We want a 65 mm brushless whoop in the range: a small ducted quadcopter that people fly round the house through video goggles. We sell parts to these pilots already, and now they want a complete craft that takes the same spares. Plan on 20,000 a year. It's a cheap product, so every gram and every minute on the bench counts. Ready to fly it should weigh under 35 g, fit in 90 x 90 x 50 mm with its antenna, lift at least twice its own weight and stay up for three minutes. It will hit walls at up to 5 m/s, and should fly on with its cell still in place. Nothing coming from the side should reach the blade tips.

Please use what we stock. The motor is the 0603, 19,000 rpm/V, good for 2 A in bursts, with three M1.4 lugs on a 6.6 mm circle and a plain 1 mm shaft, 5.1 mm of it free. The cell is the 3.8 V, 300 mAh high-voltage stick, 56 x 11 mm and anywhere from 5.5 to 6.6 mm thick, with a two-pin 2 mm plug. It must swap without tools. The flight electronics keep the usual 26 mm square hole pattern. The camera comes with its 25 mW, 5.8 GHz transmitter, has a 10.2 mm lens rim and is 14 mm wide; pilots like it looking up 20 to 30 degrees. They also need to set the craft up over an ordinary micro-USB cable without undoing a screw, and to change propellers at home.

We have what any firm in this trade has: a tool room, moulding presses, a board line, printers, a few mills and lathes, and suppliers for rubber, sheet metal, castings, springs, turned parts, cut sheet and fasteners. Use whatever suits.

## Design

**Fitting a cell between four rotors**

A 65 mm diagonal puts the motors on a 46 mm square, each 23 mm from both middle planes. The cell has to go somewhere in that square without blocking the air. I lay it flat and lengthwise, low between the rotors. It needs 11 mm, 0.2 mm of play each side and two 0.95 mm walls, which is 13.3 mm. That leaves 46 - 13.3 = 32.7 mm for a duct, so I take a bore of 32.5 mm and let the tray's rails run into the duct walls. A 31 mm propeller then has 0.75 mm of gap at its tips.

The alternative is the cell on top of the cover, where it is easier to reach. That lifts 7.7 g by about 34 mm and raises the whole craft's centre of mass by 7.7 x 34 / 31 = 8 mm. The cell would also be the first thing to land when the craft flips. It stays below.

The flight board is 29 mm square. Set square to the craft, its corners would lie 12 mm from the motor axes, well inside the ducts. Turned by 45 degrees, its edges pass 18 mm from them and clear the 16.25 mm bore radius. The 26 mm hole pattern then falls on the craft's middle planes, 18.4 mm out, where webs between the ducts can carry four posts.

**Will it lift?**

The bought parts add up to 20 g. The specified mass is 29 g with the cell, but my piece-by-piece estimate is nearer 31 g, so I check with 31.

At 2 A, less 0.25 A for friction and iron, the motor gives 1.75 x 0.5 = 0.88 mN m. At 33,000 rpm that is 3.0 W at the shaft. The voltage barely allows it: 33,000 / 19,000 = 1.74 V of back EMF plus 2 x 0.95 = 1.9 V in the windings makes 3.6 V, against 3.8 V nominal, so only a fresh cell can hold it while it sags under 8.5 A. I expect about 20 g a rotor there, or 80 g in all. An ideal 31 mm disc needs 2.0 W for 20 g, so I am asking two thirds of the ideal from a very small propeller. That is optimistic. The thrust stand comes before the moulds are cut.

Propellers with four blades go straight on the shafts. Gearing would add mass and parts to a motor that already turns at the right speed. Front left and rear right turn anticlockwise, the other two clockwise, so torques cancel and the difference between diagonals gives yaw.

The blades are 0.6 mm thick and taper to 0.25 and 0.2 mm at their edges. I mould them in PA6, which fills thin edges and bends where a brittle plastic chips. It also swells when damp, so the bore guides at 1.05 mm and grips at 0.96 mm over 2.2 mm. Peak torque on a 0.5 mm shaft radius is 0.88 / 0.5 = 1.8 N of drag at the grip. I estimate at least 5 N of hold when damp and warm, still to be tested.

**One frame, and a cell that comes out by finger**

Four separate ducts on a centre plate would let a pilot replace just one. With two screws a joint that is eight screws, 0.8 g before any bosses, and the joints would lie in the path of every crash. I make one frame of injection-moulded PP. It is light and tough, and it can bend again and again, which I need for the cell's latch. At 20,000 a year a mould is clearly right. Everything is shaped to come out of two halves without slides: the tray is open above and below, and three stirrups carry the cell.

The ducts have 0.85 mm walls, 5.5 mm tall. Each motor stands on a 1.6 mm pad with three struts 1.5 mm wide. A 3 mm screw ends flush with the 1.4 mm lug. Its head stays 0.2 mm off the floor because the struts run on under the pad as feet.

A rigid tray can't hold cells that vary by 1.1 mm in thickness. A spring tongue therefore reaches 0.6 mm into the space of a 6 mm cell and presses it down with about 1 N. Its tip still touches a 5.5 mm cell by 0.1 mm, and there is 7 mm of clear height for a 6.6 mm one. Behind the cell drops a latch, 6.4 mm wide and 1.25 mm thick at its root. About 2 N at its tab lifts it; with a 14.9 mm lever that is 18 MPa at the root. The thickest cell lifts it 1.9 mm instead of 1.3, which makes 26 MPa, too near PP's yield of about 30 for daily use: the arm must get longer before release.

For a 5 m/s hit I assume that the soft duct gives 5 mm, so the stop is 25 / 0.010 = 2,500 m/s². The cell then pushes with 19 N. Nose first, that goes into the tray's front wall, which the cell meets only over the wall's lowest 2.2 mm, so the wall needs a test. Tail first, it goes into the latch, which I estimate at 10 N. A deeper hook would hold more, but it would be harder to lift and would strain the root further. The thinnest cell meets 0.8 mm of the hook instead of 1.3, so there I count on only 10 x 0.8 / 1.3 = 6 N. As drawn, the cell can leave in the worst tail-first hit. Before release it needs a further hold behind it that takes the full 19 N whatever the cell's thickness, opens without tools and has kept the cell aboard in a tail-first test at 5 m/s.

**Camera, cover and soft mounts**

The board floats on four silicone grommets, since its gyro must not feel rotors at 550 turns a second. Each grommet is 0.45 mm taller than the post's pin. Whatever the screw clamps on it stops on the pin, so the squeeze doesn't depend on the hand that tightens it.

The canopy takes three of the posts; the front one has its own screw, so the board stays put with the cover off. A thermoformed shell would be lighter, but it can't carry the screw bosses and the camera seat without glued parts. I mould the canopy in ABS with a 0.95 mm wall. Its five gills a side open upward and need no slides; only the two cheek holes need side pins.

The camera snaps from behind into a separate ABS nose, moulded along its own line of sight. Made in one piece with the canopy, this collar would be pulled 65 degrees off its own axis. Two cheek screws hold the nose, and ledges inside the canopy set the tilt at 25 degrees. The antenna's core beyond the braid is a quarter wave: 300 / 5.8 / 4 = 12.9 mm.

**Wires, assembly and service**

Motor leads run inward to plugs under the board. Those plugs are good for 1 A lasting, which is just the hovering current, so they have no reserve for bursts of 2 A. Unless they stay cool through a full flight, the leads must be soldered to the board. The battery leads pass beside the tray and snap into a comb under the rear left motor's rear strut. Bursts of 8.5 A are only 6% under the cell's 30 x 0.3 = 9 A, so its heating needs a test, as does the flight board's. The 2 mm plug is overloaded: PH contacts are usually rated at 2 A, and hovering takes 4.5 A. Either its supplier rates the solid-pin type for this load and a heating test bears that out, or we must ask you for a cell with a bigger plug.

Assembly goes: motors, screwed from below; board with its grommets; front screw; motor plugs. The receiver is taped into the canopy, the antenna fed out through the roof, and the camera and nose lifted in and screwed. Then the two small plugs go in and three screws close the cover. Propellers go on next, with each shaft supported through the 3 mm bore in its pad, then the cell, and its plug last. With the cell out, a USB plug body of 10.6 x 8.5 mm passes up through the tray, with only 0.13 mm to spare at its tightest side.

**Against the brief**

- 90 x 90 x 50 mm: met, 81 x 86 x 43 mm with the antenna and the loop of the cell's lead, which sticks out about 5 mm behind the duct.
- Under 35 g: met, 29 g specified and about 31 g by my tally.
- Twice its weight: to be tested. 80 / 31 = 2.6 on paper, resting on an optimistic thrust.
- Three minutes: to be tested. 0.3 Ah at about 4.5 A, 4 A of it for the motors, is 4.0 minutes, or 3.2 with a fifth left in the cell.
- 5 m/s into a wall: missed tail first, where the latch lets go at about 3.6 m/s, or 2.8 with the thinnest cell. Otherwise to be tested, since a duct that gives 5 mm closes the 0.75 mm gap and strikes the blades; if they don't survive that, they must be thicker or of a tougher plastic, since a stiffer duct would stop the craft harder and load the cell's hold more.
- Tips guarded from the side: met at rest, with the tips at most 14.8 mm up and the duct's top edge at 15. Thrust bends them upward, so the thrust stand must show that they stay below it, or the duct must grow taller; nearer the hub the blades rise above it, and the rotors are open from above.
- Cells of 5.5 to 6.6 mm, no tools: met by size, though the thinnest leaves 0.8 mm of hook and the thickest strains the latch too far for daily use. Forces and the 2 mm plug's heating to be tested.
- Stock motor, 26 mm pattern and a camera at 20 to 30 degrees: met, at 25 degrees.
- Set-up by USB: to be tested. That plug body passes by 0.13 mm on paper, which moulding tolerances can use up; fatter ones won't pass. The middle stirrup, the tongue's bar just ahead of it and the socket's place must all move forward to widen the gap, and the socket isn't in the model yet.
- Propellers changed at home: to be tested. Pressing one on takes about 30 N and needs the shaft supported.
- Cheap: not costed, and the bench time, with 18 screws to drive, not worked out; both are due before release. The canopy and nose moulds with side pins are where I would look first, then the steep shut-offs in the frame's mould, which need a toolmaker's view.

design.py (build123d, millimetres) builds the pieces and their assembly, and ends with product, the parts list, where each made piece names the folder of its shop programs. Its other words: bodies: what moves as one, the first standing still; joins: how the copies of a body hold; joints: a tree, each at 0 in the pose drawn; cables: drawn only; order: each copy with the way it comes from, and how far; show: about six seconds of the product at work; limbs: a latch, tab or flap that bends as part of its piece; yearly: how many are made in a year; spec: the ratings, loads, sizes and flows of such a product; turn: leaves its place by turning; drives: what moves each axis; balances: it walks, flies, swims or balances. Part 1 of 2:

FILE: design.py
"""65 mm brushless ducted camera quadcopter. The nose points to -y, the craft's left side to +x."""
import functools
import math
from bisect import bisect
from itertools import accumulate

from build123d import *


# ---- Layout
ARM = 23                      # each rotor axis from both middle planes
BOARD_PATTERN = 26            # whoop standard: four posts on a 26 mm square, turned by 45 degrees
POST_R = BOARD_PATTERN / math.sqrt(2)
POSTS = [(0, -POST_R), (POST_R, 0), (0, POST_R), (-POST_R, 0)]      # front, left, rear, right
# name, side in x, side in y, hand (+1 turns anticlockwise from above), angle of its first blade
ROTORS = [("front left", 1, -1, 1, 52), ("rear right", -1, 1, 1, 18),
          ("front right", -1, -1, -1, 42), ("rear left", 1, 1, -1, 11)]
DRAFT = 1
LEAN = math.tan(math.radians(DRAFT))

# ---- Frame
RING_BORE, RING_WALL, RING_LOW, RING_TOP = 32.5, 0.85, 9.5, 15
LIP_OUT, LIP_HIGH = 0.35, 0.8
INNER_ARC = {-1: (78, 184), 1: (150, 282)}      # front and rear ring on the +x side: the arc that has no lip
DECK_Z = 10.8                 # grommet seats, top of the tray, underside of the bridges
BRIDGE_AT, BRIDGE_WALL, BRIDGE_TOP, PROW_Y, PROW_ANGLE = 25.8, 1.1, 14.7, -28.6, 42
PAD_D, PAD_LOW, PAD_TOP, PAD_BORE = 10.2, 0.8, 2.4, 3           # a 3 mm screw ends flush with the motor's lug
MOTOR_PCD, MOTOR_HOLE = 6.6, 1.6                # 3 x M1.4 on a 6.6 mm circle
STRUT_W = 1.5
STRUT_UPPER = [(4.8, PAD_TOP), (11, 4.8), (16.5, 11.1)]         # (radius, z) along a strut's arc
STRUT_LOWER = [(4.6, 0), (11.6, 3.4), (17, 9.6)]
FOOT_R = 2.2                  # the struts run on under the pad as feet that shield the screw heads
WEB_WALL, WEB_LOW = 1.2, 8.2                    # webs and posts end 7 mm above the tray's floor: room for a thick or swollen cell
POST_D, POST_CORE, POST_CHAMFER = 4, 2.2, 0.4
PIN_D, PIN_TOP, PIN_BORE, PIN_ENTRY = 2.8, 16.4, 1, 1.4         # inside the grommets; the pilot is 0.7 of the screw, as PP needs
# Wire clips under the rear left motor's rear strut: radius, heights of the wires in it
CLIP_STRUT, WIRE_CLIPS = Location((ARM, ARM, 0), (0, 0, 105)), [(9.9, [1.5]), (12.2, [1.5]), (14.5, [3.6, 5])]
LEAD_D, FINGER_W, FINGER_THICK, FINGER_BARB, FINGER_PAST = 1.4, 0.9, 1.2, 0.15, 1.3

# ---- Cell, a 1S stick pack, and its tray in the frame
CELL_W, CELL_H, CELL_LONG, CELL_FRONT, CELL_PLAY = 11, 6, 56, -23, 0.2      # the play at each end
TRAY_W, TRAY_FLOOR, TRAY_WALL, RAIL_LOW, GUSSET_FROM = 11.4, 1.2, 0.95, 5, 13.5
MOUTH_W, MOUTH_FROM, MOUTH_END = 14, 26, 30.6
STIRRUP_W, STIRRUP_OUT, RAMP_LONG, RAMP_LAND = 3.2, 1.2, 1.6, 0.5
STIRRUP_Y = (-10.4, 6, MOUTH_END - STIRRUP_W / 2)
CELL_TOP, CELL_REAR = TRAY_FLOOR + CELL_H, CELL_FRONT + CELL_LONG
# The spring tongue, drawn free, keeps cells from 5.5 to 6.6 mm from rattling: it presses this one down with about 1 N
TONGUE_FROM, TONGUE_W, TONGUE_LONG, TONGUE_ROOT, TONGUE_TIP, TONGUE_PINCH = 1.4, 8, 9.2, 0.9, 0.75, 0.7
BAR_W, BAR_RAMP = 2.6, 1.6    # the tongue's cross bar; its underside slopes, to lead the cell's nose down
# The latch drops behind the cell and holds about 10 N; its ramp leads the cell in, and a fingertip lifts it there with 2 N
LATCH_FROM, LATCH_W, LATCH_ROOT, LATCH_TIP, LATCH_ROOM = 22.9, 6.4, 1.25, 0.95, 0.4
LATCH_BARB, LATCH_HOOK, LATCH_RAMP, LATCH_TAB = 1.3, 0.2, 35, 4.6

# ---- Propeller: z as fitted
HUB_D, HUB_LOW, HUB_SHOULDER, HUB_TOP, HUB_TIP_D, HUB_WALL = 6.8, 12.1, 16, 21, 1.8, 0.8
HUB_BOSS_D, HUB_ROOM_TOP, HUB_VENT, HUB_STEP = 2.6, 17.6, 0.8, 0.25
HUB_GUIDE, HUB_BORE, HUB_GRIP = 1.05, 0.96, 2.2         # led on the 1 mm shaft and pressed on its end; still tight once the nylon has swollen
BLADES, BLADE_CAMBER, BLADE_POINTS = 4, 0.06, 9
BLADE_THICK, BLADE_NOSE, BLADE_TAIL = 0.6, 0.25, 0.2
# radius, leading edge y and z, trailing edge y and z
BLADE_ROWS = [(2, 2.1, 16.4, -1.9, 12.6), (4.2, 3.3, 16.6, -2.3, 12.5), (6.6, 4.1, 16.5, -2.6, 12.6),
              (9.5, 3.7, 15.8, -2.6, 12.9), (12.4, 2.9, 15.1, -2.4, 13.2), (15.35, 2.15, 14.5, -2.15, 13.5)]

# ---- Motor 0603: z from its mounting face, the leads toward +x
LUG_D, LUG_HIGH, BASE_D, TUBE_D, TUBE_TOP, BUSH_D, BUSH_LONG, CLIP_ROOM = 2.7, 1.4, 5.4, 2.4, 6.3, 1.8, 1.5, 0.9
SHAFT_D, SHAFT_FREE, GROOVE_D, CLIP_D, CLIP_Z, CLIP_THICK = 1, 5.1, 0.7, 2, 0.35, 0.25
STATOR_D, STATOR_HIGH, STATOR_LOW, TEETH, POLES = 6, 3, 3, 9, 12        # nine coils, twelve magnets
BELL_D, BELL_WALL, BELL_LOW, BELL_TOP, AIR_GAP = 8, 0.35, 2.5, 6.8, 0.1
TOOTH_W, END_TURN = 0.5, 0.45
CAP_TOP, CAP_BOSS_TOP, CAP_HOLES = 7.6, 8.3, 5
SLEEVE_END, SLEEVE_Z = 6.2, 1.4
STALL_OHMS = 0.95             # between two leads, with the rotor jammed

# ---- Canopy
CANOPY_LOW, CANOPY_WALL, EAR_TOP, EAR_R, EAR_BOSS_D, EAR_HOLE = 17.3, 0.95, 18.6, 4, 4, 1.6
# y at the rim, half width, top, fullness, lean of the section toward the tail in degrees
CANOPY_ROWS = [(-13.9, 8.1, 31.8, 3.6, 7), (-11, 9.9, 32.6, 2.9, 5), (-8, 11.6, 33.5, 2.5, 3), (-5, 12.7, 34.3, 2.4, 1),
               (-1.5, 13.2, 34.9, 2.4, 0), (2, 13.3, 34.9, 2.5, 0), (5.5, 13.1, 34.4, 2.6, 0), (9, 12.4, 33.3, 2.7, 0),
               (12, 10.9, 31.9, 2.8, -1), (14.4, 8.6, 30.2, 2.8, -2), (16, 6, 28.6, 2.8, -3)]
# half width and rise of the spine at the first of those rows
SPINE_ROWS, SPINE_DEEP = [(5.4, 0.8), (5.4, 0.85), (5.5, 0.9), (5.6, 0.9), (5.6, 0.9), (5.6, 0.85), (5.5, 0.7), (5.2, 0.4), (4.6, -0.4)], 2.1
WING_EDGE = [(9.3, 11.2), (13.8, 7.5), (18.9, 5.1)]             # follows the duct
WING_BLEND, WING_ROUND, SPINE_BLEND = 2.6, 0.4, 0.7
FIN_X, FIN_HALF, FIN_ROWS = 3.5, 1.3, [(7, 33.3, 0), (11, 33.5, 0), (15, 33, -1), (19, 32.2, -5), (19.7, 31.5, -5)]      # y, top, lean
TAIL_W, TAIL_END = 10.4, 21.6                                   # rear ear
VENT_Y, VENT_PITCH, VENT_W, VENT_LOW = -4.4, 3.1, 1.35, 18.4
VENT_ENDS = [(10, 14.3), (9.7, 14.6), (9.4, 14.6), (9.2, 14.5), (9.1, 16)]      # inner and outer end of each gill
CHEEK_X, CHEEK_SEAT, CHEEK_BOSS_D, CHEEK_RECESS, CHEEK_FLARE, LEDGE_X = 7.45, 8.35, 4.6, 2.7, 1, 6.9
AERIAL_HOLE, WIRE_HOLE, WIRE_HOLE_AT = (5.8, 3.2), (3.6, 1.8), (0.7, 14.4)  # the first lets the antenna's ferrule through

# ---- Camera and nose: x across, y up, z along the line of sight from the lens rim
CAMERA_TILT, LENS_AT = 25, (0, -16.5, 26.1)
CAMERA = Location(LENS_AT, (90 - CAMERA_TILT, 0, 0))
LENS_D, LENS_LONG, GLASS_D = 10.2, 2.8, 4.4
BARREL_D, NECK_D, NECK_Z, HOLDER_W, HOLDER_Z = 7, 8, -4.6, 9.2, -7      # an M7 lens in a plain holder with a square foot
SENSOR_Z, SENSOR_W, SENSOR_H, MODULE_PCB = -8.4, 13.6, 11, 0.8
VTX_Z, VTX_W, VTX_H, VTX_UP, SHIELD_HIGH = -11.4, 14, 12.6, 2.8, 1.4
SHIELD_W, SHIELD_H, SHIELD_UP = 11, 9, 2.4
TAPE_W, TAPE_H, TAPE_THICK, TAPE_CORNER, RECEIVER_W, RECEIVER_UP = 8, 7, 1, 1, 10, 4.6      # on the canopy's rear wall
# z, half width, bottom, top, fullness
NOSE_ROWS = [(-0.7, 6.6, -6.3, 5.9, 2.9), (-1.1, 7, -6.7, 6.4, 3.1), (-1.8, 7.25, -6.9, 6.8, 3.3), (-3, 7.35, -7, 7, 3.4)]
NOSE_BACK, NOSE_WALL, NOSE_GAP, COLLAR_Z, CHIN_SLIT = -6.2, 0.95, 0.2, -2.4, 0.5
COLLAR_GRIP = 0.06            # the slit collar springs on the lens rim
# Two lugs in the nose snap behind the lens rim, flank the holder's foot and stop on the sensor board; the cheek screws cut into them
PIVOT_UP, LUG_W, LUG_PLAY, LUG_FRONT, LUG_BARB_Z, LUG_LEAD, LUG_PILOT = 1.3, 3.2, 0.05, -4.9, -3, 0.5, 1.1
LUG_IN, LUG_OUT, LUG_BACK = HOLDER_W / 2 + 2 * LUG_PLAY, CHEEK_X - LUG_PLAY, SENSOR_Z + LUG_PLAY
PIVOT = (CAMERA * Pos(0, PIVOT_UP, NOSE_BACK)).position

# ---- Video antenna: it leaves the transmitter's top edge straight, then bends back
COAX_D, FERRULE_D, FERRULE_LONG, WHIP_D = 1.9, 2.4, 3.5, 1.7
WHIP_LONG, WHIP_RISE = 12.9, 10                 # the core beyond the braid is a quarter wave at 5.8 GHz; degrees above level
AERIAL_FOOT = (CAMERA * Pos(-4.1, VTX_UP + VTX_H / 2 - 0.6, VTX_Z - MODULE_PCB / 2)).position
AERIAL_WAY, AERIAL_STUB, AERIAL_STRAIGHT, AERIAL_ROOF = Vector(0, 0.68, 0.73).normalized(), 1.6, 9.2, 7.2
AERIAL_EXIT = AERIAL_FOOT + AERIAL_WAY * AERIAL_ROOF
FERRULE = Plane((AERIAL_FOOT.X, 10.5, 38.9), z_dir=Vector(0, 1, 0).rotate(Axis.X, WHIP_RISE))
AERIAL_BEND_AXIS, AERIAL_BEND = FERRULE.z_dir.cross(AERIAL_WAY).normalized(), FERRULE.z_dir.get_angle(AERIAL_WAY)

# ---- Flight board and its mounts
BOARD_W, BOARD_THICK, BOARD_LOW, BOARD_HOLE, BOARD_LOBE = 29, 1, 13.8, 3.8, 2.95
BOARD = Location((0, 0, BOARD_LOW), (0, 0, 45))
GROMMET_D, GROMMET_SQUEEZE = 4.8, 0.45          # drawn free, so much taller than the pin
# On the board, x points to the rear left motor and y to the rear right one.
BOARD_HOLES = [(sx * BOARD_PATTERN / 2, sy * BOARD_PATTERN / 2) for sx in (1, -1) for sy in (1, -1)]
# Each motor's edge: the way along it toward its side corner, and the way inward
EDGES = [((1, 0), (0, 1)), ((-1, 0), (0, -1)), ((0, 1), (1, 0)), ((0, -1), (-1, 0))]
SOCKET_AT, SOCKET_PITCH, SOCKET_HOLE = (4, 1.2), 1.25, 0.5      # PicoBlade pattern, three pins
SOCKET_W, SOCKET_BACK, SOCKET_FRONT, SOCKET_HIGH, PLUG_OUT, PLUG_GRIP = 5.5, 1.15, 2.05, 4.2, 0.7, 0.04
POWER_HOLES, POWER_HOLE = [(13, 1.3), (13, 3.7)], 1.4           # plus, minus
# Top-entry sockets at 0.8 mm pitch (JST SUR pattern) toward the left and the rear corner: pins, place and turn on the board
CAMERA_PORT, RECEIVER_PORT = (4, (6.15, -6.15), 45), (3, (5.6, 5.6), -45)
PORT_PITCH, PORT_ENDS, PORT_DEEP, PORT_HIGH, PORT_WALL, PORT_FLOOR = 0.8, 1.1, 2, 2.3, 0.35, 0.5
USB_AT = 12                   # micro-B socket under the board, toward the rear corner; a plug body of 10.6 x 8.5 passes the tray

# ---- Battery connector: two pins at 2.0 mm (PH pattern)
LINK_W, LINK_H, LINK_LONG, LINK_PITCH, LINK_OUT = 5.9, 4.5, 6, 2, 1.6
LINK = Location((27.2, 34.1, LINK_H / 2))

# ---- Screws: thread, length, head diameter, head height
MOTOR_SCREW, CHEEK_SCREW = (1.4, 3, 2.5, 0.6), (1.4, 4, 2.4, 0.6)
POST_SCREW, BOARD_SCREW = (1.4, 6, 4, 0.5), (1.4, 4, 4, 0.5)


def arch(half, low, top, power, lean=0.03):
    """An arch on a straight base; power 2 is half an ellipse, 6 nearly square. Its sides lean in for draft."""
    turns = [k * math.pi / 400 for k in range(401)]
    rise = [math.sin(t) ** (2 / power) if 0 < k < 400 else 0 for k, t in enumerate(turns)]
    high = top - low
    fine = [Vector((half - lean * high * r) * math.copysign(abs(math.cos(t)) ** (2 / power), math.cos(t)), low + high * r) for t, r in zip(turns, rise)]
    run = [0, *accumulate((b - a).length for a, b in zip(fine, fine[1:]))]
    steps = 16
    spots = [(bisect(run, s := run[-1] * k / steps) - 1, s) for k in range(1, steps)]
    points = [fine[0], *(fine[i] + (fine[i + 1] - fine[i]) * ((s - run[i]) / (run[i + 1] - run[i])) for i, s in spots), fine[-1]]
    ways = [Vector(-lean, way).normalized() * (run[-1] / steps) for way in (1, -1)]
    curve = Edge.make_spline(points, ways, parameters=list(range(steps + 1)), scale=False)
    return Face(Wire([curve, Edge.make_line(fine[-1], fine[0])]))


def station(y, lean, x=0):
    """The plane of a cross-section of the canopy, standing on its rim."""
    return Location((x, y, CANOPY_LOW), (90 - lean, 0, 0))


def motor_place(sx, sy, z=PAD_TOP):
    """A motor's frame: its +x points to the middle of the craft."""
    return Location((sx * ARM, sy * ARM, z), (0, 0, math.degrees(math.atan2(-sy, -sx))))


def on_edge(edge, along, inward):
    """A point of the flight board, measured from the middle of one motor's edge."""
    return tuple(a * along + b * (inward - BOARD_W / 2) for a, b in zip(*edge))


def socket_place(edge):
    """A motor socket under the board: origin at its middle pin, mouth down, y inward."""
    inward = Vector(edge[1])
    return BOARD * Location(Plane(on_edge(edge, *SOCKET_AT), x_dir=inward.cross(Vector(0, 0, -1)), z_dir=(0, 0, -1)))


def rod(d, z0, z1):
    """A round from z0 to z1, to add to or take from the piece that is being built."""
    return Solid.make_cylinder(d / 2, z1 - z0, Plane.XY.offset(z0))


def slab(w, h, z0, z1, at=(0, 0)):
    """A block w by h from z0 to z1."""
    return Solid.make_box(w, h, z1 - z0, Plane((at[0] - w / 2, at[1] - h / 2, z0)))


# ================================================================ Frame
def duct(sy):
    """A ring of the +x side about its own axis, with its lip on the outer arc."""
    bore, outer = RING_BORE / 2, RING_BORE / 2 + RING_WALL
    mouth, under_lip = bore + (RING_TOP - RING_LOW) * LEAN * 1.3, RING_TOP - LIP_HIGH
    start, end = INNER_ARC[sy]
    with BuildPart() as ring:
        with BuildSketch(Plane.XZ.rotated((0, 0, start))):
            Polygon((bore, RING_LOW), (outer + 0.05, RING_LOW), (outer + 0.1, DECK_Z), (outer, RING_TOP), (mouth, RING_TOP), align=None)
        revolve(axis=Axis.Z, revolution_arc=end - start)
        with BuildSketch(Plane.XZ.rotated((0, 0, end))):
            Polygon((bore, RING_LOW), (outer - 0.06, RING_LOW), (outer + 0.04, under_lip - 0.6), (outer + LIP_OUT, under_lip),
                    (outer + LIP_OUT - 0.04, RING_TOP - 0.2), (outer + LIP_OUT - 0.2, RING_TOP), (mouth, RING_TOP), align=None)
        revolve(axis=Axis.Z, revolution_arc=360 - end + start)
    return ring.part


def spider():
    """A motor pad on its three struts, the first toward +x."""
    with BuildPart() as strut:
        with BuildSketch(Plane.XZ):
            with BuildLine():
                ThreePointArc(*STRUT_UPPER)
                ThreePointArc(*STRUT_LOWER)
                Line(STRUT_UPPER[-1], STRUT_LOWER[-1])
                Polyline(STRUT_UPPER[0], (FOOT_R, PAD_TOP), (FOOT_R, 0), STRUT_LOWER[0])
            make_face()
        extrude(amount=STRUT_W / 2, both=True)
    with BuildPart() as pad:
        with BuildSketch(Plane.XY.offset(PAD_LOW)):
            Circle(PAD_D / 2)
            Circle(PAD_BORE / 2, mode=Mode.SUBTRACT)
            with PolarLocations(MOTOR_PCD / 2, 3, 60):
                Circle(MOTOR_HOLE / 2, mode=Mode.SUBTRACT)
        extrude(amount=PAD_TOP - PAD_LOW)
        with PolarLocations(0, 3):
            add(strut.part)
    return pad.part


def tray_plan(by=0.0, y0=-50.0, y1=50.0):
    """The tray's inside from above between y0 and y1, widened by so much: shut in front, flared at its mouth."""
    side = [(TRAY_W / 2 + by, CELL_FRONT - CELL_PLAY - by), (TRAY_W / 2 + by, MOUTH_FROM), (MOUTH_W / 2 + by, MOUTH_END)]
    plan = Face(Wire.make_polygon([*side, *[(-x, y) for x, y in side[::-1]]]))
    return plan.intersect(Face.make_rect(2 * MOUTH_W, y1 - y0, Plane((0, (y0 + y1) / 2)))).faces()[0]


@functools.cache
def stirrup_opening(y):
    """The room for the cell in a stirrup: a little wider than between the rails, with draft, and a ramp at the floor's rear edge."""
    front, rear = y - STIRRUP_W / 2, y + STIRRUP_W / 2
    with BuildPart() as opening:
        loft([Pos(0, 0, z) * tray_plan(by, front, rear) for z, by in ((0, 0.08), (DECK_Z, 0.2))], ruled=True)
        with BuildSketch(Plane.YZ):
            Polygon((front, 0), (rear, 0), (rear, RAMP_LAND), (rear - RAMP_LONG, TRAY_FLOOR), (front, TRAY_FLOOR), align=None)
        extrude(amount=MOUTH_W, both=True, mode=Mode.SUBTRACT)
    return opening.part


def latch_side():
    """The latch from the side, as (y, z): its underside from the root to the end of the tab, and its top."""
    catch, barb, rise = CELL_REAR + CELL_PLAY, CELL_TOP - LATCH_BARB, math.tan(math.radians(LATCH_RAMP))
    end, end_z = catch + LATCH_TAB, barb + (LATCH_TAB - 0.6) * rise
    under = [(LATCH_FROM - 0.3, WEB_LOW), (LATCH_FROM, WEB_LOW), (catch + LATCH_HOOK, CELL_TOP), (catch, barb), (catch + 0.6, barb), (end, end_z)]
    top = [(LATCH_FROM - 0.3, WEB_LOW + LATCH_ROOT), (LATCH_FROM, WEB_LOW + LATCH_ROOT), (catch, CELL_TOP + LATCH_TIP),
           (catch + LATCH_TAB / 2, CELL_TOP + LATCH_TIP), (end, end_z + LATCH_TIP)]
    return under, top


def wire_clips():
    """A comb under a strut, x along it: the battery leads snap up into its slots."""
    first, last = WIRE_CLIPS[0][0] - LEAD_D / 2 - FINGER_W, WIRE_CLIPS[-1][0] + LEAD_D / 2 + FINGER_W
    with BuildPart() as comb:
        with BuildSketch(Plane.XZ):
            with BuildLine():
                arc = ThreePointArc(*[((a + c) / 2, (b + d) / 2) for (a, b), (c, d) in zip(STRUT_UPPER, STRUT_LOWER)])
                Polyline(arc @ 0, ((arc @ 0).X, 0), ((arc @ 1).X, 0), arc @ 1)
            make_face()
            for r, heights in WIRE_CLIPS:
                tip, half, throat = heights[0] - FINGER_PAST, LEAD_D / 2, LEAD_D / 2 - FINGER_BARB
                side = [(half, heights[-1] + half), (half, heights[0] - 0.2), (throat, heights[0] - half), (half, tip)]
                Polygon(*[(r + x, z) for x, z in side], *[(r - x, z) for x, z in side[::-1]], align=None, mode=Mode.SUBTRACT)
                with Locations((r - half, tip)):
                    Rectangle(last, 5, align=(Align.MIN, Align.MAX), mode=Mode.SUBTRACT)
            with Locations((0, WIRE_CLIPS[0][1][0] - FINGER_PAST)):
                Rectangle(last, 5, align=(Align.MIN, Align.MAX), mode=Mode.SUBTRACT)
        extrude(amount=STRUT_W, both=True)
        with BuildSketch(Plane.XY.offset(RING_LOW)):
            with Locations(((first + last) / 2, 0)):
                Rectangle(last - first + 0.2, FINGER_THICK + 0.2)
        extrude(amount=-RING_LOW, taper=0.6, mode=Mode.INTERSECT)
    return comb.part


@functools.cache
def make_frame():
    span = 2 * ARM - RING_BORE + 3              # bridges and webs are trimmed in the rings' walls
    with BuildPart() as frame:
        # Bridges between the rings: straight at the sides, pointed in front
        with BuildSketch(Plane.XY.offset(DECK_Z)):
            with Locations((BRIDGE_AT, 0), (-BRIDGE_AT, 0)):
                Rectangle(BRIDGE_WALL, span)
        extrude(amount=BRIDGE_TOP - DECK_Z, taper=DRAFT)
        sweep_back, thick = span / 2 * math.tan(math.radians(PROW_ANGLE)), BRIDGE_WALL / math.cos(math.radians(PROW_ANGLE))
        for z, inset in ((DECK_Z, 0), (BRIDGE_TOP, 0.1)):
            with BuildSketch(Plane.XY.offset(z)):
                front = [(-span / 2, PROW_Y + inset + sweep_back), (0, PROW_Y + inset), (span / 2, PROW_Y + inset + sweep_back)]
                Polygon(*front, *[(x, y + thick - 2 * inset) for x, y in front[::-1]], align=None)
        loft(ruled=True)
        # The rear bridge steps forward in its middle and reaches down to carry the latch
        knee, run, slope = LATCH_W / 2 + 1.5 * LATCH_ROOM, 3.6, 1.4
        for z, inset in ((WEB_LOW, 0), (DECK_Z, 0), (BRIDGE_TOP, 0.07)):
            with BuildSketch(Plane.XY.offset(z)):
                fore, back, mitre = LATCH_FROM - BRIDGE_WALL + inset, LATCH_FROM - inset, BRIDGE_WALL / 2 - inset
                side = [(knee + mitre, fore), (knee + run, fore + (run - mitre) * slope), (knee + run, back + run * slope), (knee, back)]
                Polygon(*side, *[(-x, y) for x, y in side[::-1]], align=None)
        loft(ruled=True)
        # Webs that carry the posts and back the latch, and gussets that tie the tray's rails to the rings
        with BuildSketch(Plane.XY.offset(WEB_LOW)):
            with Locations(POSTS[1], POSTS[3]):
                Rectangle(WEB_WALL, span)
            with Locations(POSTS[0], POSTS[2]):
                Rectangle(TRAY_W + TRAY_WALL, WEB_WALL)
            with Locations(POSTS[2]):
                Rectangle(WEB_WALL, LATCH_FROM - POST_R, align=(Align.CENTER, Align.MIN))
        extrude(amount=DECK_Z - WEB_LOW)
        with GridLocations(TRAY_W + 5, POST_R + GUSSET_FROM, 2, 2):
            add(slab(4.4, POST_R - GUSSET_FROM, RING_LOW, DECK_Z))
        with GridLocations(2 * ARM, 2 * ARM, 2, 2):
            add(rod(RING_BORE + 0.6, WEB_LOW - 1, RING_TOP), mode=Mode.SUBTRACT)
        # Battery tray: two rails that flank the cell and run into all four rings, and the front wall that stops it
        with BuildSketch(Plane.XY.offset(DECK_Z)):
            add(tray_plan(TRAY_WALL))
            add(tray_plan(), mode=Mode.SUBTRACT)
        extrude(amount=RAIL_LOW - DECK_Z, taper=0.6)
        # Three stirrups carry the cell; the rear one is open under the latch
        for y in STIRRUP_Y:
            extrude(Pos(0, 0, DECK_Z) * tray_plan(STIRRUP_OUT, y - STIRRUP_W / 2, y + STIRRUP_W / 2), amount=DECK_Z, dir=(0, 0, -1), taper=0.6)
            add(stirrup_opening(y), mode=Mode.SUBTRACT)
        add(slab(LATCH_W + 2 * LATCH_ROOM, STIRRUP_W, 0, TRAY_FLOOR, (0, STIRRUP_Y[-1])), mode=Mode.SUBTRACT)
        # The spring tongue on its cross bar, and the latch
        with BuildSketch(Plane.YZ):
            rear = TONGUE_FROM + BAR_W
            Polygon((TONGUE_FROM, WEB_LOW), (TONGUE_FROM + 0.3, WEB_LOW), (rear, WEB_LOW + BAR_RAMP), (rear, DECK_Z), (TONGUE_FROM, DECK_Z), align=None)
        extrude(amount=(TRAY_W + TRAY_WALL) / 2, both=True)
        with BuildSketch(Plane.YZ) as tongue:
            root, tip, low = TONGUE_FROM, TONGUE_FROM - TONGUE_LONG, CELL_TOP - TONGUE_PINCH
            Polygon((root, WEB_LOW), (root, WEB_LOW + TONGUE_ROOT), (tip, low + TONGUE_TIP), (tip, low), align=None)
            fillet(tongue.vertices().sort_by(Axis.Y)[0], 0.3)
        extrude(amount=TONGUE_W / 2, both=True)
        with BuildSketch(Plane.YZ):
            under, top = latch_side()
            Polygon(*under, *top[::-1], align=None)
        extrude(amount=LATCH_W / 2, both=True)
        # Rings, and the motor pads on their struts
        for sy in (-1, 1):
            ring = duct(sy).moved(Pos(ARM, sy * ARM))
            add([ring, ring.mirror(Plane.YZ)])
        with Locations(*[motor_place(sx, sy, 0) for _, sx, sy, _, _ in ROTORS]):
            add(spider())
        add(CLIP_STRUT * wire_clips())
        # Posts: a seat for the grommet, and a pin that the screw draws the canopy down on
        with BuildPart(mode=Mode.PRIVATE) as post:
            with BuildSketch(Plane.XZ):
                Polygon((0, WEB_LOW), (POST_D / 2 - POST_CHAMFER, WEB_LOW), (POST_D / 2, WEB_LOW + POST_CHAMFER), (POST_D / 2, DECK_Z), (PIN_D / 2 + 0.03, DECK_Z),
                        (PIN_D / 2 - 0.03, PIN_TOP - 0.2), (PIN_D / 2 - 0.2, PIN_TOP), (0, PIN_TOP), align=None)
            revolve(axis=Axis.Z)
        with BuildPart(mode=Mode.PRIVATE) as bore:
            with BuildSketch(Plane.XZ):
                Polygon((0, WEB_LOW), (POST_CORE / 2, WEB_LOW), (POST_CORE / 2 - 0.1, DECK_Z - 0.9), (PIN_ENTRY / 2, DECK_Z - 0.9),
                        (PIN_BORE / 2, DECK_Z + 1.4), (PIN_BORE / 2, PIN_TOP - 0.3), (PIN_ENTRY / 2, PIN_TOP), (0, PIN_TOP), align=None)
            revolve(axis=Axis.Z)
        with Locations(*POSTS):
            add(post.part)
            add(bore.part, mode=Mode.SUBTRACT)
    return frame.part


# ================================================================ Propellers
def blade_line(row, hand, rise=0.0, past=0.0):
    """Points across a blade from trailing to leading edge: its camber line, or with rise +1 or -1 its upper or lower face."""
    r, y1, z1, y0, z0 = row
    chord = math.hypot(y1 - y0, z1 - z0)
    steep = chord / (y1 - y0)
    points = []
    for k in range(BLADE_POINTS):
        share = (1 - math.cos(math.pi * (k + 1) / (BLADE_POINTS + 1)) / math.cos(math.pi / (BLADE_POINTS + 1))) / 2        # closer toward the edges
        t = -past / (y1 - y0) + share * (1 + 2 * past / (y1 - y0))
        edge = BLADE_TAIL + (BLADE_NOSE - BLADE_TAIL) * t
        thick = edge + (BLADE_THICK - edge) * (1 - (2 * t - 1) ** 8)
        z = z0 + (z1 - z0) * t + steep * (4 * t * (1 - t) * BLADE_CAMBER * chord + rise * thick / 2)
        points.append(Vector(r, hand * (y0 + (y1 - y0) * t), z))
    return points


def blade(hand):
    sections = []
    for row in BLADE_ROWS:
        upper, lower = blade_line(row, hand, 1), blade_line(row, hand, -1)
        curves = [Edge.make_spline(p, parameters=list(range(BLADE_POINTS))) for p in (upper, lower[::-1])]
        sections.append(Face(Wire([curves[0], Edge.make_line(upper[-1], lower[-1]), curves[1], Edge.make_line(lower[0], upper[0])])))
    with BuildPart() as one:
        loft(sections)
    return one.part


@functools.cache
def propeller(hand):
    """Four twisted blades on a hollow ogive hub, whose boss stops on the motor's cap."""
    seat = PAD_TOP + CAP_BOSS_TOP
    with BuildPart() as prop:
        with BuildSketch(Plane.XZ):
            with BuildLine():
                crown = (HUB_TIP_D / 2 + HUB_STEP, HUB_TOP - HUB_STEP)
                Polyline(crown, (HUB_TIP_D / 2, HUB_TOP - HUB_STEP), (HUB_TIP_D / 2, HUB_TOP), (0, HUB_TOP), (0, seat), (HUB_BOSS_D / 2 - 0.05, seat), (HUB_BOSS_D / 2, HUB_LOW),
                         (HUB_D / 2, HUB_LOW), (HUB_D / 2, HUB_SHOULDER))
                Bezier((HUB_D / 2, HUB_SHOULDER), (HUB_D / 2, HUB_TOP - 2.6), (HUB_TIP_D / 2 + 1.4, HUB_TOP - 0.8), crown)
            make_face()
        revolve(axis=Axis.Z)
        with PolarLocations(0, BLADES, 0):
            add(blade(hand))
        # The hollow under the hub, and the bore with its lead-in
        with BuildSketch(Plane.XZ):
            inner = HUB_D / 2 - HUB_WALL
            Polygon((HUB_BOSS_D / 2, HUB_LOW), (inner, HUB_LOW), (inner - 0.08, HUB_SHOULDER), (inner - 0.3, HUB_ROOM_TOP),
                    (HUB_BOSS_D / 2 + 0.07, HUB_ROOM_TOP), align=None)
            grip = seat + SHAFT_FREE - HUB_GRIP
            Polygon((0, seat), (HUB_GUIDE / 2 + 0.2, seat), (HUB_GUIDE / 2, seat + 0.3), (HUB_GUIDE / 2, grip - 0.2), (HUB_BORE / 2, grip),
                    (HUB_BORE / 2, seat + SHAFT_FREE), (HUB_VENT / 2, HUB_TOP), (0, HUB_TOP), align=None)
        revolve(axis=Axis.Z, mode=Mode.SUBTRACT)
    return prop.part


def make_propeller_ccw():
    return propeller(1)


def make_propeller_cw():
    return propeller(-1)


# ================================================================ Canopy
def nose_outline(gap=0.0, below=0.0):
    """The nose's widest section, in the camera's frame."""
    _, half, low, top, power = NOSE_ROWS[-1]
    with BuildSketch() as outline:
        add(arch(half + gap, low, top + gap, power))
        if below:
            Polygon((half + gap, low), (-half - gap, low), (-half - gap - 0.03 * below, low - below), (half + gap + 0.03 * below, low - below), align=None)
    return outline.sketch.face()


def hull_sections(inset=0.0):
    return [station(y, lean) * arch(half - inset, 0, top - CANOPY_LOW, power) for y, half, top, power, lean in CANOPY_ROWS]


def spine_sections(inset=0.0):
    return [station(y, lean) * arch(half - inset, top - SPINE_DEEP - inset - CANOPY_LOW, top + rise - inset - CANOPY_LOW, 3.4)
            for (y, _, top, _, lean), (half, rise) in zip(CANOPY_ROWS, SPINE_ROWS)]


def wing_plan(z):
    """Both wings from above: their edges follow the ducts, and lean in for draft."""
    edge = [(x - (z - CANOPY_LOW) * 0.04, y - (z - CANOPY_LOW) * 0.04) for x, y in WING_EDGE]
    with BuildSketch(Plane.XY.offset(z)) as plan:
        with BuildLine():
            for sx in (1, -1):
                for sy in (1, -1):
                    ThreePointArc(*[(sx * x, sy * y) for x, y in edge])
                Line(*[(sx * edge[-1][0], sy * edge[-1][1]) for sy in (1, -1)])
            for sy in (1, -1):
                Line(*[(sx * edge[0][0], sy * edge[0][1]) for sx in (1, -1)])
        make_face()
        fillet(plan.vertices().filter_by(lambda v: abs(v.X) > POST_R - 1), 0.8)
    return plan.sketch


@functools.cache
def canopy_skin():
    """The canopy's outside as one solid: body, raised spine, tail fins, wings that blend into the flanks, and ears."""
    with BuildPart() as wings:
        loft(hull_sections(0.06))
        add(slab(50, 24, CANOPY_LOW, EAR_TOP))
        fillet(wings.edges().filter_by(lambda e: e.geom_type != GeomType.LINE and abs(e.center().Z - EAR_TOP) < 0.01), WING_BLEND)
        loft([wing_plan(CANOPY_LOW - 0.5), wing_plan(EAR_TOP + WING_BLEND + 0.5)], ruled=True, mode=Mode.INTERSECT)
        upper = wings.edges().filter_by(lambda e: EAR_TOP - 0.01 < min((e @ 0).Z, (e @ 1).Z) < EAR_TOP + WING_BLEND)
        fillet(upper.filter_by(lambda e: (e @ 0).Y * (e @ 1).Y > 0 or abs(e.center().X) > POST_R), WING_ROUND)
    with BuildPart() as ears:
        with BuildSketch(Plane.XY.offset(CANOPY_LOW)):
            with Locations(POSTS[1], POSTS[3]):
                Circle(EAR_R)
            with Locations((0, TAIL_END - 4.5)):
                RectangleRounded(TAIL_W, 9, 2)
        extrude(amount=EAR_TOP - CANOPY_LOW)
        fillet(ears.edges().group_by(Axis.Z)[-1], WING_ROUND)
    with BuildPart() as skin:
        loft(hull_sections())
        loft(spine_sections())
        fillet(skin.edges(Select.NEW).sort_by(SortBy.LENGTH)[-1], SPINE_BLEND)
        for side in (1, -1):
            loft([station(y, lean, side * FIN_X) * fin_section(top - CANOPY_LOW) for y, top, lean in FIN_ROWS])
        add([wings.part, ears.part])
        with Locations(*POSTS[1:]):
            add(rod(EAR_BOSS_D, PIN_TOP, CANOPY_LOW))
    return skin.part


def fin_section(high):
    """A tail fin across: a drafted slab with a round top."""
    tip = FIN_HALF / 2
    with BuildSketch() as section:
        with BuildLine():
            Polyline((tip, high - tip), (FIN_HALF, 0.5), (-FIN_HALF, 0.5), (-tip, high - tip))
            ThreePointArc((-tip, high - tip), (0, high), (tip, high - tip))
        make_face()
    return section.sketch.face()


@functools.cache
def canopy_room():
    """What the canopy encloses, with the opening for the nose, less the two cheek bosses."""
    rows, last = [], len(CANOPY_ROWS) - 1
    for k, (y, half, top, power, lean) in enumerate(CANOPY_ROWS):
        a, b = CANOPY_ROWS[max(k - 1, 0)], CANOPY_ROWS[min(k + 1, last)]
        sideways, upward = (CANOPY_WALL * math.hypot(1, (b[i] - a[i]) / (b[0] - a[0])) for i in (1, 2))
        rows.append(station(y, lean) * arch(half - sideways + 0.03, -1, top - upward - CANOPY_LOW, power))
    with BuildPart() as room:
        loft(rows)
        loft(spine_sections(CANOPY_WALL + 0.1)[1:-1])
        extrude(CAMERA * Pos(0, 0, SENSOR_Z) * nose_outline(NOSE_GAP, 3), amount=-SENSOR_Z, dir=Plane(CAMERA).z_dir)
        split(bisect_by=Plane(station(CANOPY_ROWS[0][0], CANOPY_ROWS[0][4])), keep=Keep.BOTTOM)
        split(bisect_by=Plane(station(CANOPY_ROWS[-1][0] - CANOPY_WALL, CANOPY_ROWS[-1][4])), keep=Keep.TOP)
        add(CAMERA * slab(2 * CHEEK_X, LUG_W + 4 * LUG_PLAY, SENSOR_Z, LUG_FRONT + 0.25, (0, PIVOT_UP)))
        # The bosses taper, to lead the nose's lugs in; a ledge on each meets its lug's top and sets the camera's tilt
        seat = [(CAMERA * Pos(0, PIVOT_UP + LUG_W / 2 + LUG_PLAY, z)).position for z in (LUG_FRONT, LUG_BACK + 0.2)]
        for side in (1, -1):
            with BuildSketch(Plane.YZ.offset(side * CHEEK_X)):
                with Locations((PIVOT.Y, PIVOT.Z)):
                    Circle(CHEEK_BOSS_D / 2)
                    Trapezoid(CHEEK_BOSS_D, 9, 91, align=(Align.CENTER, Align.MIN))
            extrude(amount=side * 4, taper=-20, mode=Mode.SUBTRACT)
            with BuildSketch(Plane.YZ.offset(side * LEDGE_X)):
                Polygon(*[(p.Y, p.Z) for p in seat], (seat[1].Y + 0.1, seat[1].Z + 7), (seat[0].Y - 0.1, seat[0].Z + 7), align=None)
            extrude(amount=4, dir=(side, 0, 0), mode=Mode.SUBTRACT)
    return room.part


@functools.cache
def canopy_windows():
    """Five gills in each flank, and the holes for both antennas: all open upward."""
    with BuildPart() as windows:
        with BuildSketch(Plane.XY.offset(VENT_LOW)):
            for k, (inner, outer) in enumerate(VENT_ENDS):
                with Locations(*[(side * (inner + outer) / 2, VENT_Y + k * VENT_PITCH) for side in (1, -1)]):
                    SlotOverall(outer - inner, VENT_W)
        extrude(amount=15, taper=-0.6)
        with BuildSketch(Plane.XY.offset(28)):
            with Locations((AERIAL_EXIT.X, AERIAL_EXIT.Y)):
                SlotOverall(*AERIAL_HOLE, rotation=90)
            with Locations(WIRE_HOLE_AT):
                SlotOverall(*WIRE_HOLE, rotation=90)
        extrude(amount=9, taper=-0.6)
    return windows.part


def cheek_hole(side, reach=12):
    """Hole and recess for one of the screws that hold the nose; the recess opens toward the tail."""
    def section(x, long):
        return Plane.YZ.offset(side * x) * Pos(PIVOT.Y + (long - CHEEK_RECESS) / 2, PIVOT.Z) * Face(Wire(Edge.make_ellipse(long / 2, CHEEK_RECESS / 2 + (long > CHEEK_RECESS) * 0.1)))
    mouth = CHEEK_SEAT + 2
    with BuildPart() as hole:
        loft([section(CHEEK_SEAT, CHEEK_RECESS), section(mouth, CHEEK_RECESS + CHEEK_FLARE)], ruled=True)
        extrude(section(mouth, CHEEK_RECESS + CHEEK_FLARE), amount=reach - mouth, dir=(side, 0, 0))
        add(CAMERA * across(EAR_HOLE, *sorted((side * CHEEK_X, side * CHEEK_SEAT))))
    return hole.part


@functools.cache
def make_canopy():
    with BuildPart() as canopy:
        add(canopy_skin())
        add(canopy_room(), mode=Mode.SUBTRACT)
        add(canopy_windows(), mode=Mode.SUBTRACT)
        add([cheek_hole(1), cheek_hole(-1)], mode=Mode.SUBTRACT)
        with Locations(*POSTS[1:]):
            add(rod(EAR_HOLE, PIN_TOP, EAR_TOP), mode=Mode.SUBTRACT)
    return canopy.part


# ================================================================ Nose
def across(d, x0, x1):
    """A round from x0 to x1 on the axis of the cheek screws, in the camera's frame."""
    return Solid.make_cylinder(d / 2, x1 - x0, Plane((x0, PIVOT_UP, NOSE_BACK), x_dir=(0, 0, -1), z_dir=(1, 0, 0)))


@functools.cache
def nose_skin():
    with BuildPart() as skin:
        _, half, low, top, power = NOSE_ROWS[-1]
        rows = [*NOSE_ROWS, (NOSE_BACK + 1.6, half + 0.03, low - 0.03, top + 0.03, power), (NOSE_BACK, half + 0.06, low - 0.06, top + 0.06, power)]
        loft([Pos(0, 0, z) * arch(half, low, top, power) for z, half, low, top, power in rows])
    return skin.part


@functools.cache
def make_nose():
    """The shield round the lens: a collar, slit at the chin so that it springs open for the lens, and two lugs that hold the camera."""
    _, half, low, top, power = NOSE_ROWS[-1]
    with BuildPart() as lug:
        with BuildSketch(Plane.XZ.offset(-PIVOT_UP)):
            Polygon((LUG_IN, COLLAR_Z), (LUG_IN, LUG_BACK + 1.3 * LUG_LEAD), (LUG_IN + LUG_LEAD, LUG_BACK), (LUG_OUT, LUG_BACK), (LUG_OUT, LUG_FRONT),
                    (half - NOSE_WALL - 0.2, LUG_FRONT + 0.6), (half - NOSE_WALL - 0.2, COLLAR_Z), align=None)
        extrude(amount=LUG_W / 2, both=True)
    with BuildPart() as nose:
        add(nose_skin())
        loft([Pos(0, 0, z) * arch(half - wall, low + wall, top - wall, power) for z, wall in ((NOSE_BACK, NOSE_WALL - 0.06), (COLLAR_Z, NOSE_WALL + 0.02))], mode=Mode.SUBTRACT)
        add([lug.part, lug.part.mirror(Plane.YZ)])
        add([rod(LENS_D - COLLAR_GRIP, LUG_BARB_Z, 0), across(LUG_PILOT, -LUG_OUT, LUG_OUT)], mode=Mode.SUBTRACT)
        add(slab(CHIN_SLIT, 4, NOSE_BACK, 0, (0, -LENS_D / 2 - 1)), mode=Mode.SUBTRACT)
    return nose.part


# ================================================================ Flight board, grommets, tape
def make_flight_board():
    with BuildPart() as board:
        with BuildSketch():
            RectangleRounded(BOARD_W, BOARD_W, 2)
            with Locations(*BOARD_HOLES):
                Circle(BOARD_LOBE)
                Circle(BOARD_HOLE / 2, mode=Mode.SUBTRACT)
            with Locations(*[on_edge(edge, SOCKET_AT[0] + k * SOCKET_PITCH, SOCKET_AT[1]) for edge in EDGES for k in (-1, 0, 1)]):
                Circle(SOCKET_HOLE / 2, mode=Mode.SUBTRACT)
            with Locations(*POWER_HOLES):
                Circle(POWER_HOLE / 2, mode=Mode.SUBTRACT)
        extrude(amount=BOARD_THICK)
    return board.part


def make_grommet():
    """A soft spool: its waist holds the board, and the screw squeezes it as far as the post's pin allows."""
    bore, waist, outer, high = PIN_D / 2, BOARD_HOLE / 2, GROMMET_D / 2, PIN_TOP - DECK_Z + GROMMET_SQUEEZE
    under = BOARD_LOW - DECK_Z
    with BuildPart() as grommet:
        with BuildSketch(Plane.XZ) as section:
            Polygon((bore, 0), (outer, 0), (outer, under), (waist, under), (waist, under + BOARD_THICK), (outer, under + BOARD_THICK),
                    (outer, high), (bore, high), align=None)
            fillet(section.vertices().filter_by(lambda v: v.X > waist and not 0.1 < v.Y < high - 0.1), 0.5)
        revolve(axis=Axis.Z)
    return grommet.part


def make_receiver_pad():
    with BuildPart() as pad:
        with BuildSketch():
            RectangleRounded(TAPE_W, TAPE_H, TAPE_CORNER)
        extrude(amount=TAPE_THICK)
    return pad.part


# ================================================================ Bought: motor
def make_motor_base():
    with BuildPart() as base:
        with BuildSketch():
            Circle(BASE_D / 2)
            with PolarLocations(MOTOR_PCD / 4, 3, 60):
                SlotCenterToCenter(MOTOR_PCD / 2, LUG_D)
            with PolarLocations(MOTOR_PCD / 2, 3, 60):
                Circle(MOTOR_SCREW[0] / 2, mode=Mode.SUBTRACT)
        extrude(amount=LUG_HIGH)
        add([rod(TUBE_D, LUG_HIGH, TUBE_TOP), rod(TUBE_D + 0.5, LUG_HIGH, STATOR_LOW)])
        add([rod(BUSH_D, 0, TUBE_TOP), rod(CLIP_D + 0.6, 0, CLIP_ROOM)], mode=Mode.SUBTRACT)
    return base.part


def make_motor_bush():
    with BuildPart() as bush:
        add(rod(BUSH_D, 0, BUSH_LONG))
        add(rod(SHAFT_D + 0.03, 0, BUSH_LONG), mode=Mode.SUBTRACT)
    return bush.part


def make_motor_stator():
    with BuildPart() as stator:
        with BuildSketch(Plane.XY.offset(STATOR_LOW)):
            Circle(STATOR_D / 2)
            Circle(STATOR_D / 2 - 0.3, mode=Mode.SUBTRACT)
            with PolarLocations(STATOR_D / 2, TEETH, 180 / TEETH):
                Rectangle(1, 0.45, mode=Mode.SUBTRACT)
            Circle(TUBE_D / 2 + 0.35)
            with PolarLocations(2.1, TEETH):
                Rectangle(1.5, TOOTH_W)
            Circle(TUBE_D / 2, mode=Mode.SUBTRACT)
        extrude(amount=STATOR_HIGH)
    return stator.part


def make_motor_winding():
    """A coil on each tooth, and the ring of wire that links them below."""
    low, top = STATOR_LOW - END_TURN, STATOR_LOW + STATOR_HIGH + END_TURN
    with BuildPart() as coil:
        with BuildSketch(Plane.YZ.offset(1.65)):
            with Locations((0, (low + top) / 2)):
                RectangleRounded(1.1, top - low, 0.4)
                Rectangle(TOOTH_W, STATOR_HIGH, mode=Mode.SUBTRACT)
        extrude(amount=0.95)
    with BuildPart() as winding:
        add(rod(4.8, LUG_HIGH + 0.7, low + 0.2))
        add(rod(3.8, LUG_HIGH + 0.7, low + 0.2), mode=Mode.SUBTRACT)
        with PolarLocations(0, TEETH):
            add(coil.part)
    return winding.part


def make_motor_sleeve():
    """The black sleeve over the joints of the three leads."""
    with BuildPart() as sleeve:
        with BuildSketch(Plane.YZ.offset(2)):
            with Locations((0, SLEEVE_Z)):
                SlotOverall(2.5, 1.4)
        extrude(amount=SLEEVE_END - 2)
        add(rod(BASE_D, 0, LUG_HIGH), mode=Mode.SUBTRACT)
    return sleeve.part


def make_motor_ring():
    with BuildPart() as ring:
        add(rod(BELL_D, BELL_LOW, BELL_TOP))
        add(rod(BELL_D - 2 * BELL_WALL, BELL_LOW, BELL_TOP), mode=Mode.SUBTRACT)
    return ring.part


def make_motor_magnets():
    """Twelve poles, standing on the band of adhesive that holds them in the ring."""
    with BuildPart() as magnets:
        with BuildSketch(Plane.XY.offset(STATOR_LOW - 0.1)):
            Circle(BELL_D / 2 - BELL_WALL)
            Circle(STATOR_D / 2 + AIR_GAP, mode=Mode.SUBTRACT)
        extrude(amount=STATOR_HIGH + 0.2)
        with PolarLocations(BELL_D / 2 - 0.6, POLES):
            add(slab(1.2, 0.3, STATOR_LOW + 0.2, BELL_TOP), mode=Mode.SUBTRACT)
    return magnets.part


def make_motor_cap():
    spigot = BELL_D / 2 - BELL_WALL
    with BuildPart() as cap:
        with BuildSketch(Plane.XZ):
            Polygon((SHAFT_D / 2, TUBE_TOP + 0.05), (1.1, TUBE_TOP + 0.05), (1.1, BELL_TOP + 0.2), (spigot - 0.4, BELL_TOP + 0.2),
                    (spigot - 0.4, BELL_TOP - 0.5), (spigot, BELL_TOP - 0.5), (spigot, BELL_TOP), (BELL_D / 2, BELL_TOP), (BELL_D / 2, CAP_TOP - 0.2),
                    (BELL_D / 2 - 0.2, CAP_TOP), (1.2, CAP_TOP), (1.2, CAP_BOSS_TOP), (SHAFT_D / 2, CAP_BOSS_TOP), align=None)
        revolve(axis=Axis.Z)
        with PolarLocations(2.4, CAP_HOLES):
            add(rod(1.5, BELL_TOP, CAP_TOP), mode=Mode.SUBTRACT)
    return cap.part


def make_motor_shaft():
    with BuildPart() as shaft:
        add(rod(SHAFT_D, 0, CAP_BOSS_TOP + SHAFT_FREE))
        chamfer(shaft.edges().filter_by(GeomType.CIRCLE), 0.12)
        add(rod(2 * SHAFT_D, CLIP_Z, CLIP_Z + CLIP_THICK).cut(rod(GROOVE_D, 0, 1)), mode=Mode.SUBTRACT)
    return shaft.part


def make_motor_washer():
    with BuildPart() as washer:
        add(rod(CLIP_D, CLIP_Z + CLIP_THICK, CLIP_ROOM - 0.05))
        add(rod(SHAFT_D + 0.04, 0, CLIP_ROOM), mode=Mode.SUBTRACT)
    return washer.part


def make_motor_clip():
    with BuildPart() as clip:
        add(rod(CLIP_D, CLIP_Z, CLIP_Z + CLIP_THICK))
        add([rod(GROOVE_D, 0, 1), slab(CLIP_D, 0.55, 0, 1, (CLIP_D / 2, 0))], mode=Mode.SUBTRACT)
    return clip.part

# ================================================================ Bought: camera, transmitter, antenna, receiver
def make_camera_lens():
    rim = LENS_D / 2
    with BuildPart() as lens:
        with BuildSketch(Plane.XZ):
            Polygon((0, -1.3), (GLASS_D / 2, -1.3), (GLASS_D / 2, -0.8), (3.1, -0.7), (3.3, -0.4), (4.1, -0.3), (4.3, 0), (rim - 0.3, 0), (rim, -0.3),
                    (rim, -LENS_LONG), (BARREL_D / 2, -LENS_LONG - 0.6), (BARREL_D / 2, NECK_Z), (0, NECK_Z), align=None)
        revolve(axis=Axis.Z)
        add([rod(NECK_D, HOLDER_Z, NECK_Z), slab(HOLDER_W, HOLDER_W, SENSOR_Z, HOLDER_Z)])
    return lens.part


def make_camera_glass():
    with BuildPart() as glass:
        with BuildSketch(Plane.XZ):
            with BuildLine():
                Polyline((0, -0.3), (0, -1.3), (GLASS_D / 2, -1.3), (GLASS_D / 2, -0.9))
                TangentArc((0, -0.3), (GLASS_D / 2, -0.9), tangent=(1, 0))
            make_face()
        revolve(axis=Axis.Z)
    return glass.part


def make_camera_board():
    """The sensor board, with its processor and the two pin strips that carry the transmitter."""
    back = SENSOR_Z - MODULE_PCB
    with BuildPart() as board:
        add(slab(SENSOR_W, SENSOR_H, back, SENSOR_Z))
        add(slab(5, 5, back - 0.9, back))
        with Locations((5.4, 1), (-5.4, 1)):
            add(slab(1.3, 5, VTX_Z, back))
    return board.part


def make_transmitter():
    """The transmitter's board with its shield can and the antenna's foot."""
    back = VTX_Z - MODULE_PCB
    foot = CAMERA.inverse() * Location(Plane(AERIAL_FOOT, z_dir=AERIAL_WAY))
    with BuildPart() as board:
        add(slab(VTX_W, VTX_H, back, VTX_Z, (0, VTX_UP)))
        add(slab(SHIELD_W, SHIELD_H, back - SHIELD_HIGH, back, (0, SHIELD_UP)))
        add(foot * rod(COAX_D + 0.3, 0, AERIAL_STUB))
    return board.part


def make_antenna_cable():
    start, knee = (AERIAL_FOOT + AERIAL_WAY * s for s in (AERIAL_STUB, AERIAL_STRAIGHT))
    with BuildPart() as cable:
        with BuildLine() as path:
            Line(start, knee)
            Spline(knee, FERRULE.origin, tangents=(AERIAL_WAY, FERRULE.z_dir))
        with BuildSketch(Plane(start, z_dir=AERIAL_WAY)):
            Circle(COAX_D / 2)
        sweep(path=path.wire())
    return cable.part


def make_antenna_ferrule():
    with BuildPart() as ferrule:
        add(rod(FERRULE_D, 0, FERRULE_LONG))
        fillet(ferrule.edges().filter_by(GeomType.CIRCLE), 0.25)
    return ferrule.part


def make_antenna_whip():
    with BuildPart() as whip:
        add(rod(WHIP_D, FERRULE_LONG, FERRULE_LONG + WHIP_LONG))
    return whip.part


def make_receiver():
    """A small board, z from its taped face, with its radio chip, processor and crystal."""
    with BuildPart() as receiver:
        add(slab(RECEIVER_W, RECEIVER_W, -MODULE_PCB, 0))
        for w, h, at in ((4, 4, (2.6, 1.6)), (4, 4, (-2.4, -2.2)), (2, 1.6, (-3.2, 2.4))):
            add(slab(w, h, -MODULE_PCB - 0.9, -MODULE_PCB, at))
    return receiver.part


# ================================================================ Bought: connectors, cell, screws
def make_motor_socket():
    deep, middle = SOCKET_BACK + SOCKET_FRONT, (0, (SOCKET_FRONT - SOCKET_BACK) / 2)
    with BuildPart() as socket:
        add(slab(SOCKET_W, deep, 0, SOCKET_HIGH, middle))
        add([slab(SOCKET_W - 1.1, deep - 1, 1, SOCKET_HIGH, middle), slab(1.2, 1, 2, SOCKET_HIGH, (0, SOCKET_FRONT))], mode=Mode.SUBTRACT)
        with GridLocations(SOCKET_PITCH, 1, 3, 1):
            add(rod(0.35, -BOARD_THICK - 1.1, 3.2))
    return socket.part


def make_motor_plug():
    """In its socket's frame; a rib keys it."""
    deep, middle = SOCKET_BACK + SOCKET_FRONT, (0, (SOCKET_FRONT - SOCKET_BACK) / 2)
    with BuildPart() as plug:
        add([slab(SOCKET_W - 1.1 + PLUG_GRIP, deep - 1, 1, SOCKET_HIGH, middle), slab(1.1, 0.5, 2.1, SOCKET_HIGH, (0, SOCKET_FRONT - 0.25))])
        add(slab(SOCKET_W - 0.4, deep - 0.2, SOCKET_HIGH, SOCKET_HIGH + PLUG_OUT, middle))
        with GridLocations(SOCKET_PITCH, 1, 3, 1):
            add(rod(0.35, 1, 3.3), mode=Mode.SUBTRACT)
    return plug.part


def port_socket(pins):
    """A top-entry socket, its pins along x; a slot in one wall keys it."""
    wide = (pins - 1) * PORT_PITCH + 2 * PORT_ENDS
    with BuildPart() as socket:
        add(slab(wide, PORT_DEEP, 0, PORT_HIGH))
        add([slab(wide - 2 * PORT_WALL, PORT_DEEP - 2 * PORT_WALL, PORT_FLOOR, PORT_HIGH), slab(1.1, 1, 1, PORT_HIGH, (0, PORT_DEEP / 2))], mode=Mode.SUBTRACT)
        with GridLocations(PORT_PITCH, 1, pins, 1):
            add(slab(0.2, 0.5, PORT_FLOOR, PORT_HIGH - 0.5))
    return socket.part


def port_plug(pins):
    """In its socket's frame; a rib keys it."""
    wide = (pins - 1) * PORT_PITCH + 2 * PORT_ENDS
    with BuildPart() as plug:
        add(slab(wide - 2 * PORT_WALL + PLUG_GRIP, PORT_DEEP - 2 * PORT_WALL, PORT_FLOOR, PORT_HIGH))
        chamfer(plug.edges().group_by(Axis.Z)[0], 0.15)
        add([slab(1, PORT_WALL, 1.1, PORT_HIGH, (0, (PORT_DEEP - PORT_WALL) / 2)), slab(wide, PORT_DEEP, PORT_HIGH, PORT_HIGH + PLUG_OUT)])
        with GridLocations(PORT_PITCH, 1, pins, 1):
            add(slab(0.2, 0.5, PORT_FLOOR, PORT_HIGH - 0.4), mode=Mode.SUBTRACT)
    return plug.part


def make_camera_socket():
    return port_socket(CAMERA_PORT[0])


def make_camera_plug():
    return port_plug(CAMERA_PORT[0])


def make_receiver_socket():
    return port_socket(RECEIVER_PORT[0])


def make_receiver_plug():
    return port_plug(RECEIVER_PORT[0])


def make_power_socket():
    """On the craft's lead; its mouth points to +x."""
    with BuildPart() as socket:
        Box(LINK_LONG, LINK_W, LINK_H)
        with Locations((0.8, 0, 0)):
            Box(LINK_LONG - 1.6, LINK_W - 1.2, LINK_H - 1.2, mode=Mode.SUBTRACT)
        with Locations((1.5, 0, LINK_H / 2)):
            Box(3, 2.2, 1.4, mode=Mode.SUBTRACT)
    return socket.part


def make_power_plug():
    """On the cell's lead, in the socket's frame; a rib keys it."""
    with BuildPart() as plug:
        with Locations((0.8, 0, 0)):
            Box(LINK_LONG - 1.6, LINK_W - 1.2 + PLUG_GRIP, LINK_H - 1.2)
        with Locations((1.7, 0, LINK_H / 2 - 0.35)):
            Box(2.6, 2, 0.6)
        with Locations((LINK_LONG / 2 + LINK_OUT / 2, 0, 0)):
            Box(LINK_OUT, LINK_W - 0.2, LINK_H)
    return plug.part


def make_cell():
    """A bare pouch in its wrap, y from its front end."""
    with BuildPart() as cell:
        with BuildSketch(Plane.XZ):
            RectangleRounded(CELL_W, CELL_H, 1, align=(Align.CENTER, Align.MIN))
        extrude(amount=-CELL_LONG)
        fillet(cell.faces().filter_by(Axis.Y).edges(), 0.4)
    return cell.part


def screw(d, long, head, high):
    """A cross-head screw, its bearing face at z = 0."""
    with BuildPart() as one:
        add([rod(head, 0, high), rod(d, -long, 0)])
        fillet(one.edges().group_by(Axis.Z)[-1], 0.25)
        chamfer(one.edges().group_by(Axis.Z)[0], 0.2)
        with BuildSketch(Plane.XZ):
            Polygon((-0.95, high), (0.95, high), (0.25, high - 0.75), (-0.25, high - 0.75), align=None)
        wing = extrude(amount=0.18, both=True, mode=Mode.PRIVATE)
        with PolarLocations(0, 2, 0, 180):
            add(wing, mode=Mode.SUBTRACT)
    return one.part


def make_motor_screw():
    return screw(*MOTOR_SCREW)


def make_post_screw():
    return screw(*POST_SCREW)


def make_board_screw():
    return screw(*BOARD_SCREW)


def make_cheek_screw():
    return screw(*CHEEK_SCREW)


# ================================================================ Assembly
MOTORS = [motor_place(sx, sy) for _, sx, sy, _, _ in ROTORS]
PROPS = [Location((sx * ARM, sy * ARM, 0), (0, 0, angle)) for _, sx, sy, _, angle in ROTORS]
SOCKETS = [socket_place(edge) for edge in EDGES]
CAMERA_SOCKET, RECEIVER_SOCKET = (BOARD * Location((*place, BOARD_THICK), (0, 0, turn)) for _, place, turn in (CAMERA_PORT, RECEIVER_PORT))
REAR_WALL = station(CANOPY_ROWS[-1][0] - CANOPY_WALL, CANOPY_ROWS[-1][4])
TAPE = REAR_WALL * Location((0, RECEIVER_UP, TAPE_THICK), (0, 180, 0))
UNDER_LUGS = [Rot(0, 0, angle) * Location((MOTOR_PCD / 2, 0, PAD_LOW - PAD_TOP), (180, 0, 0)) for angle in (60, 180, 300)]


def copies(piece, places):
    return [place * piece for place in places]
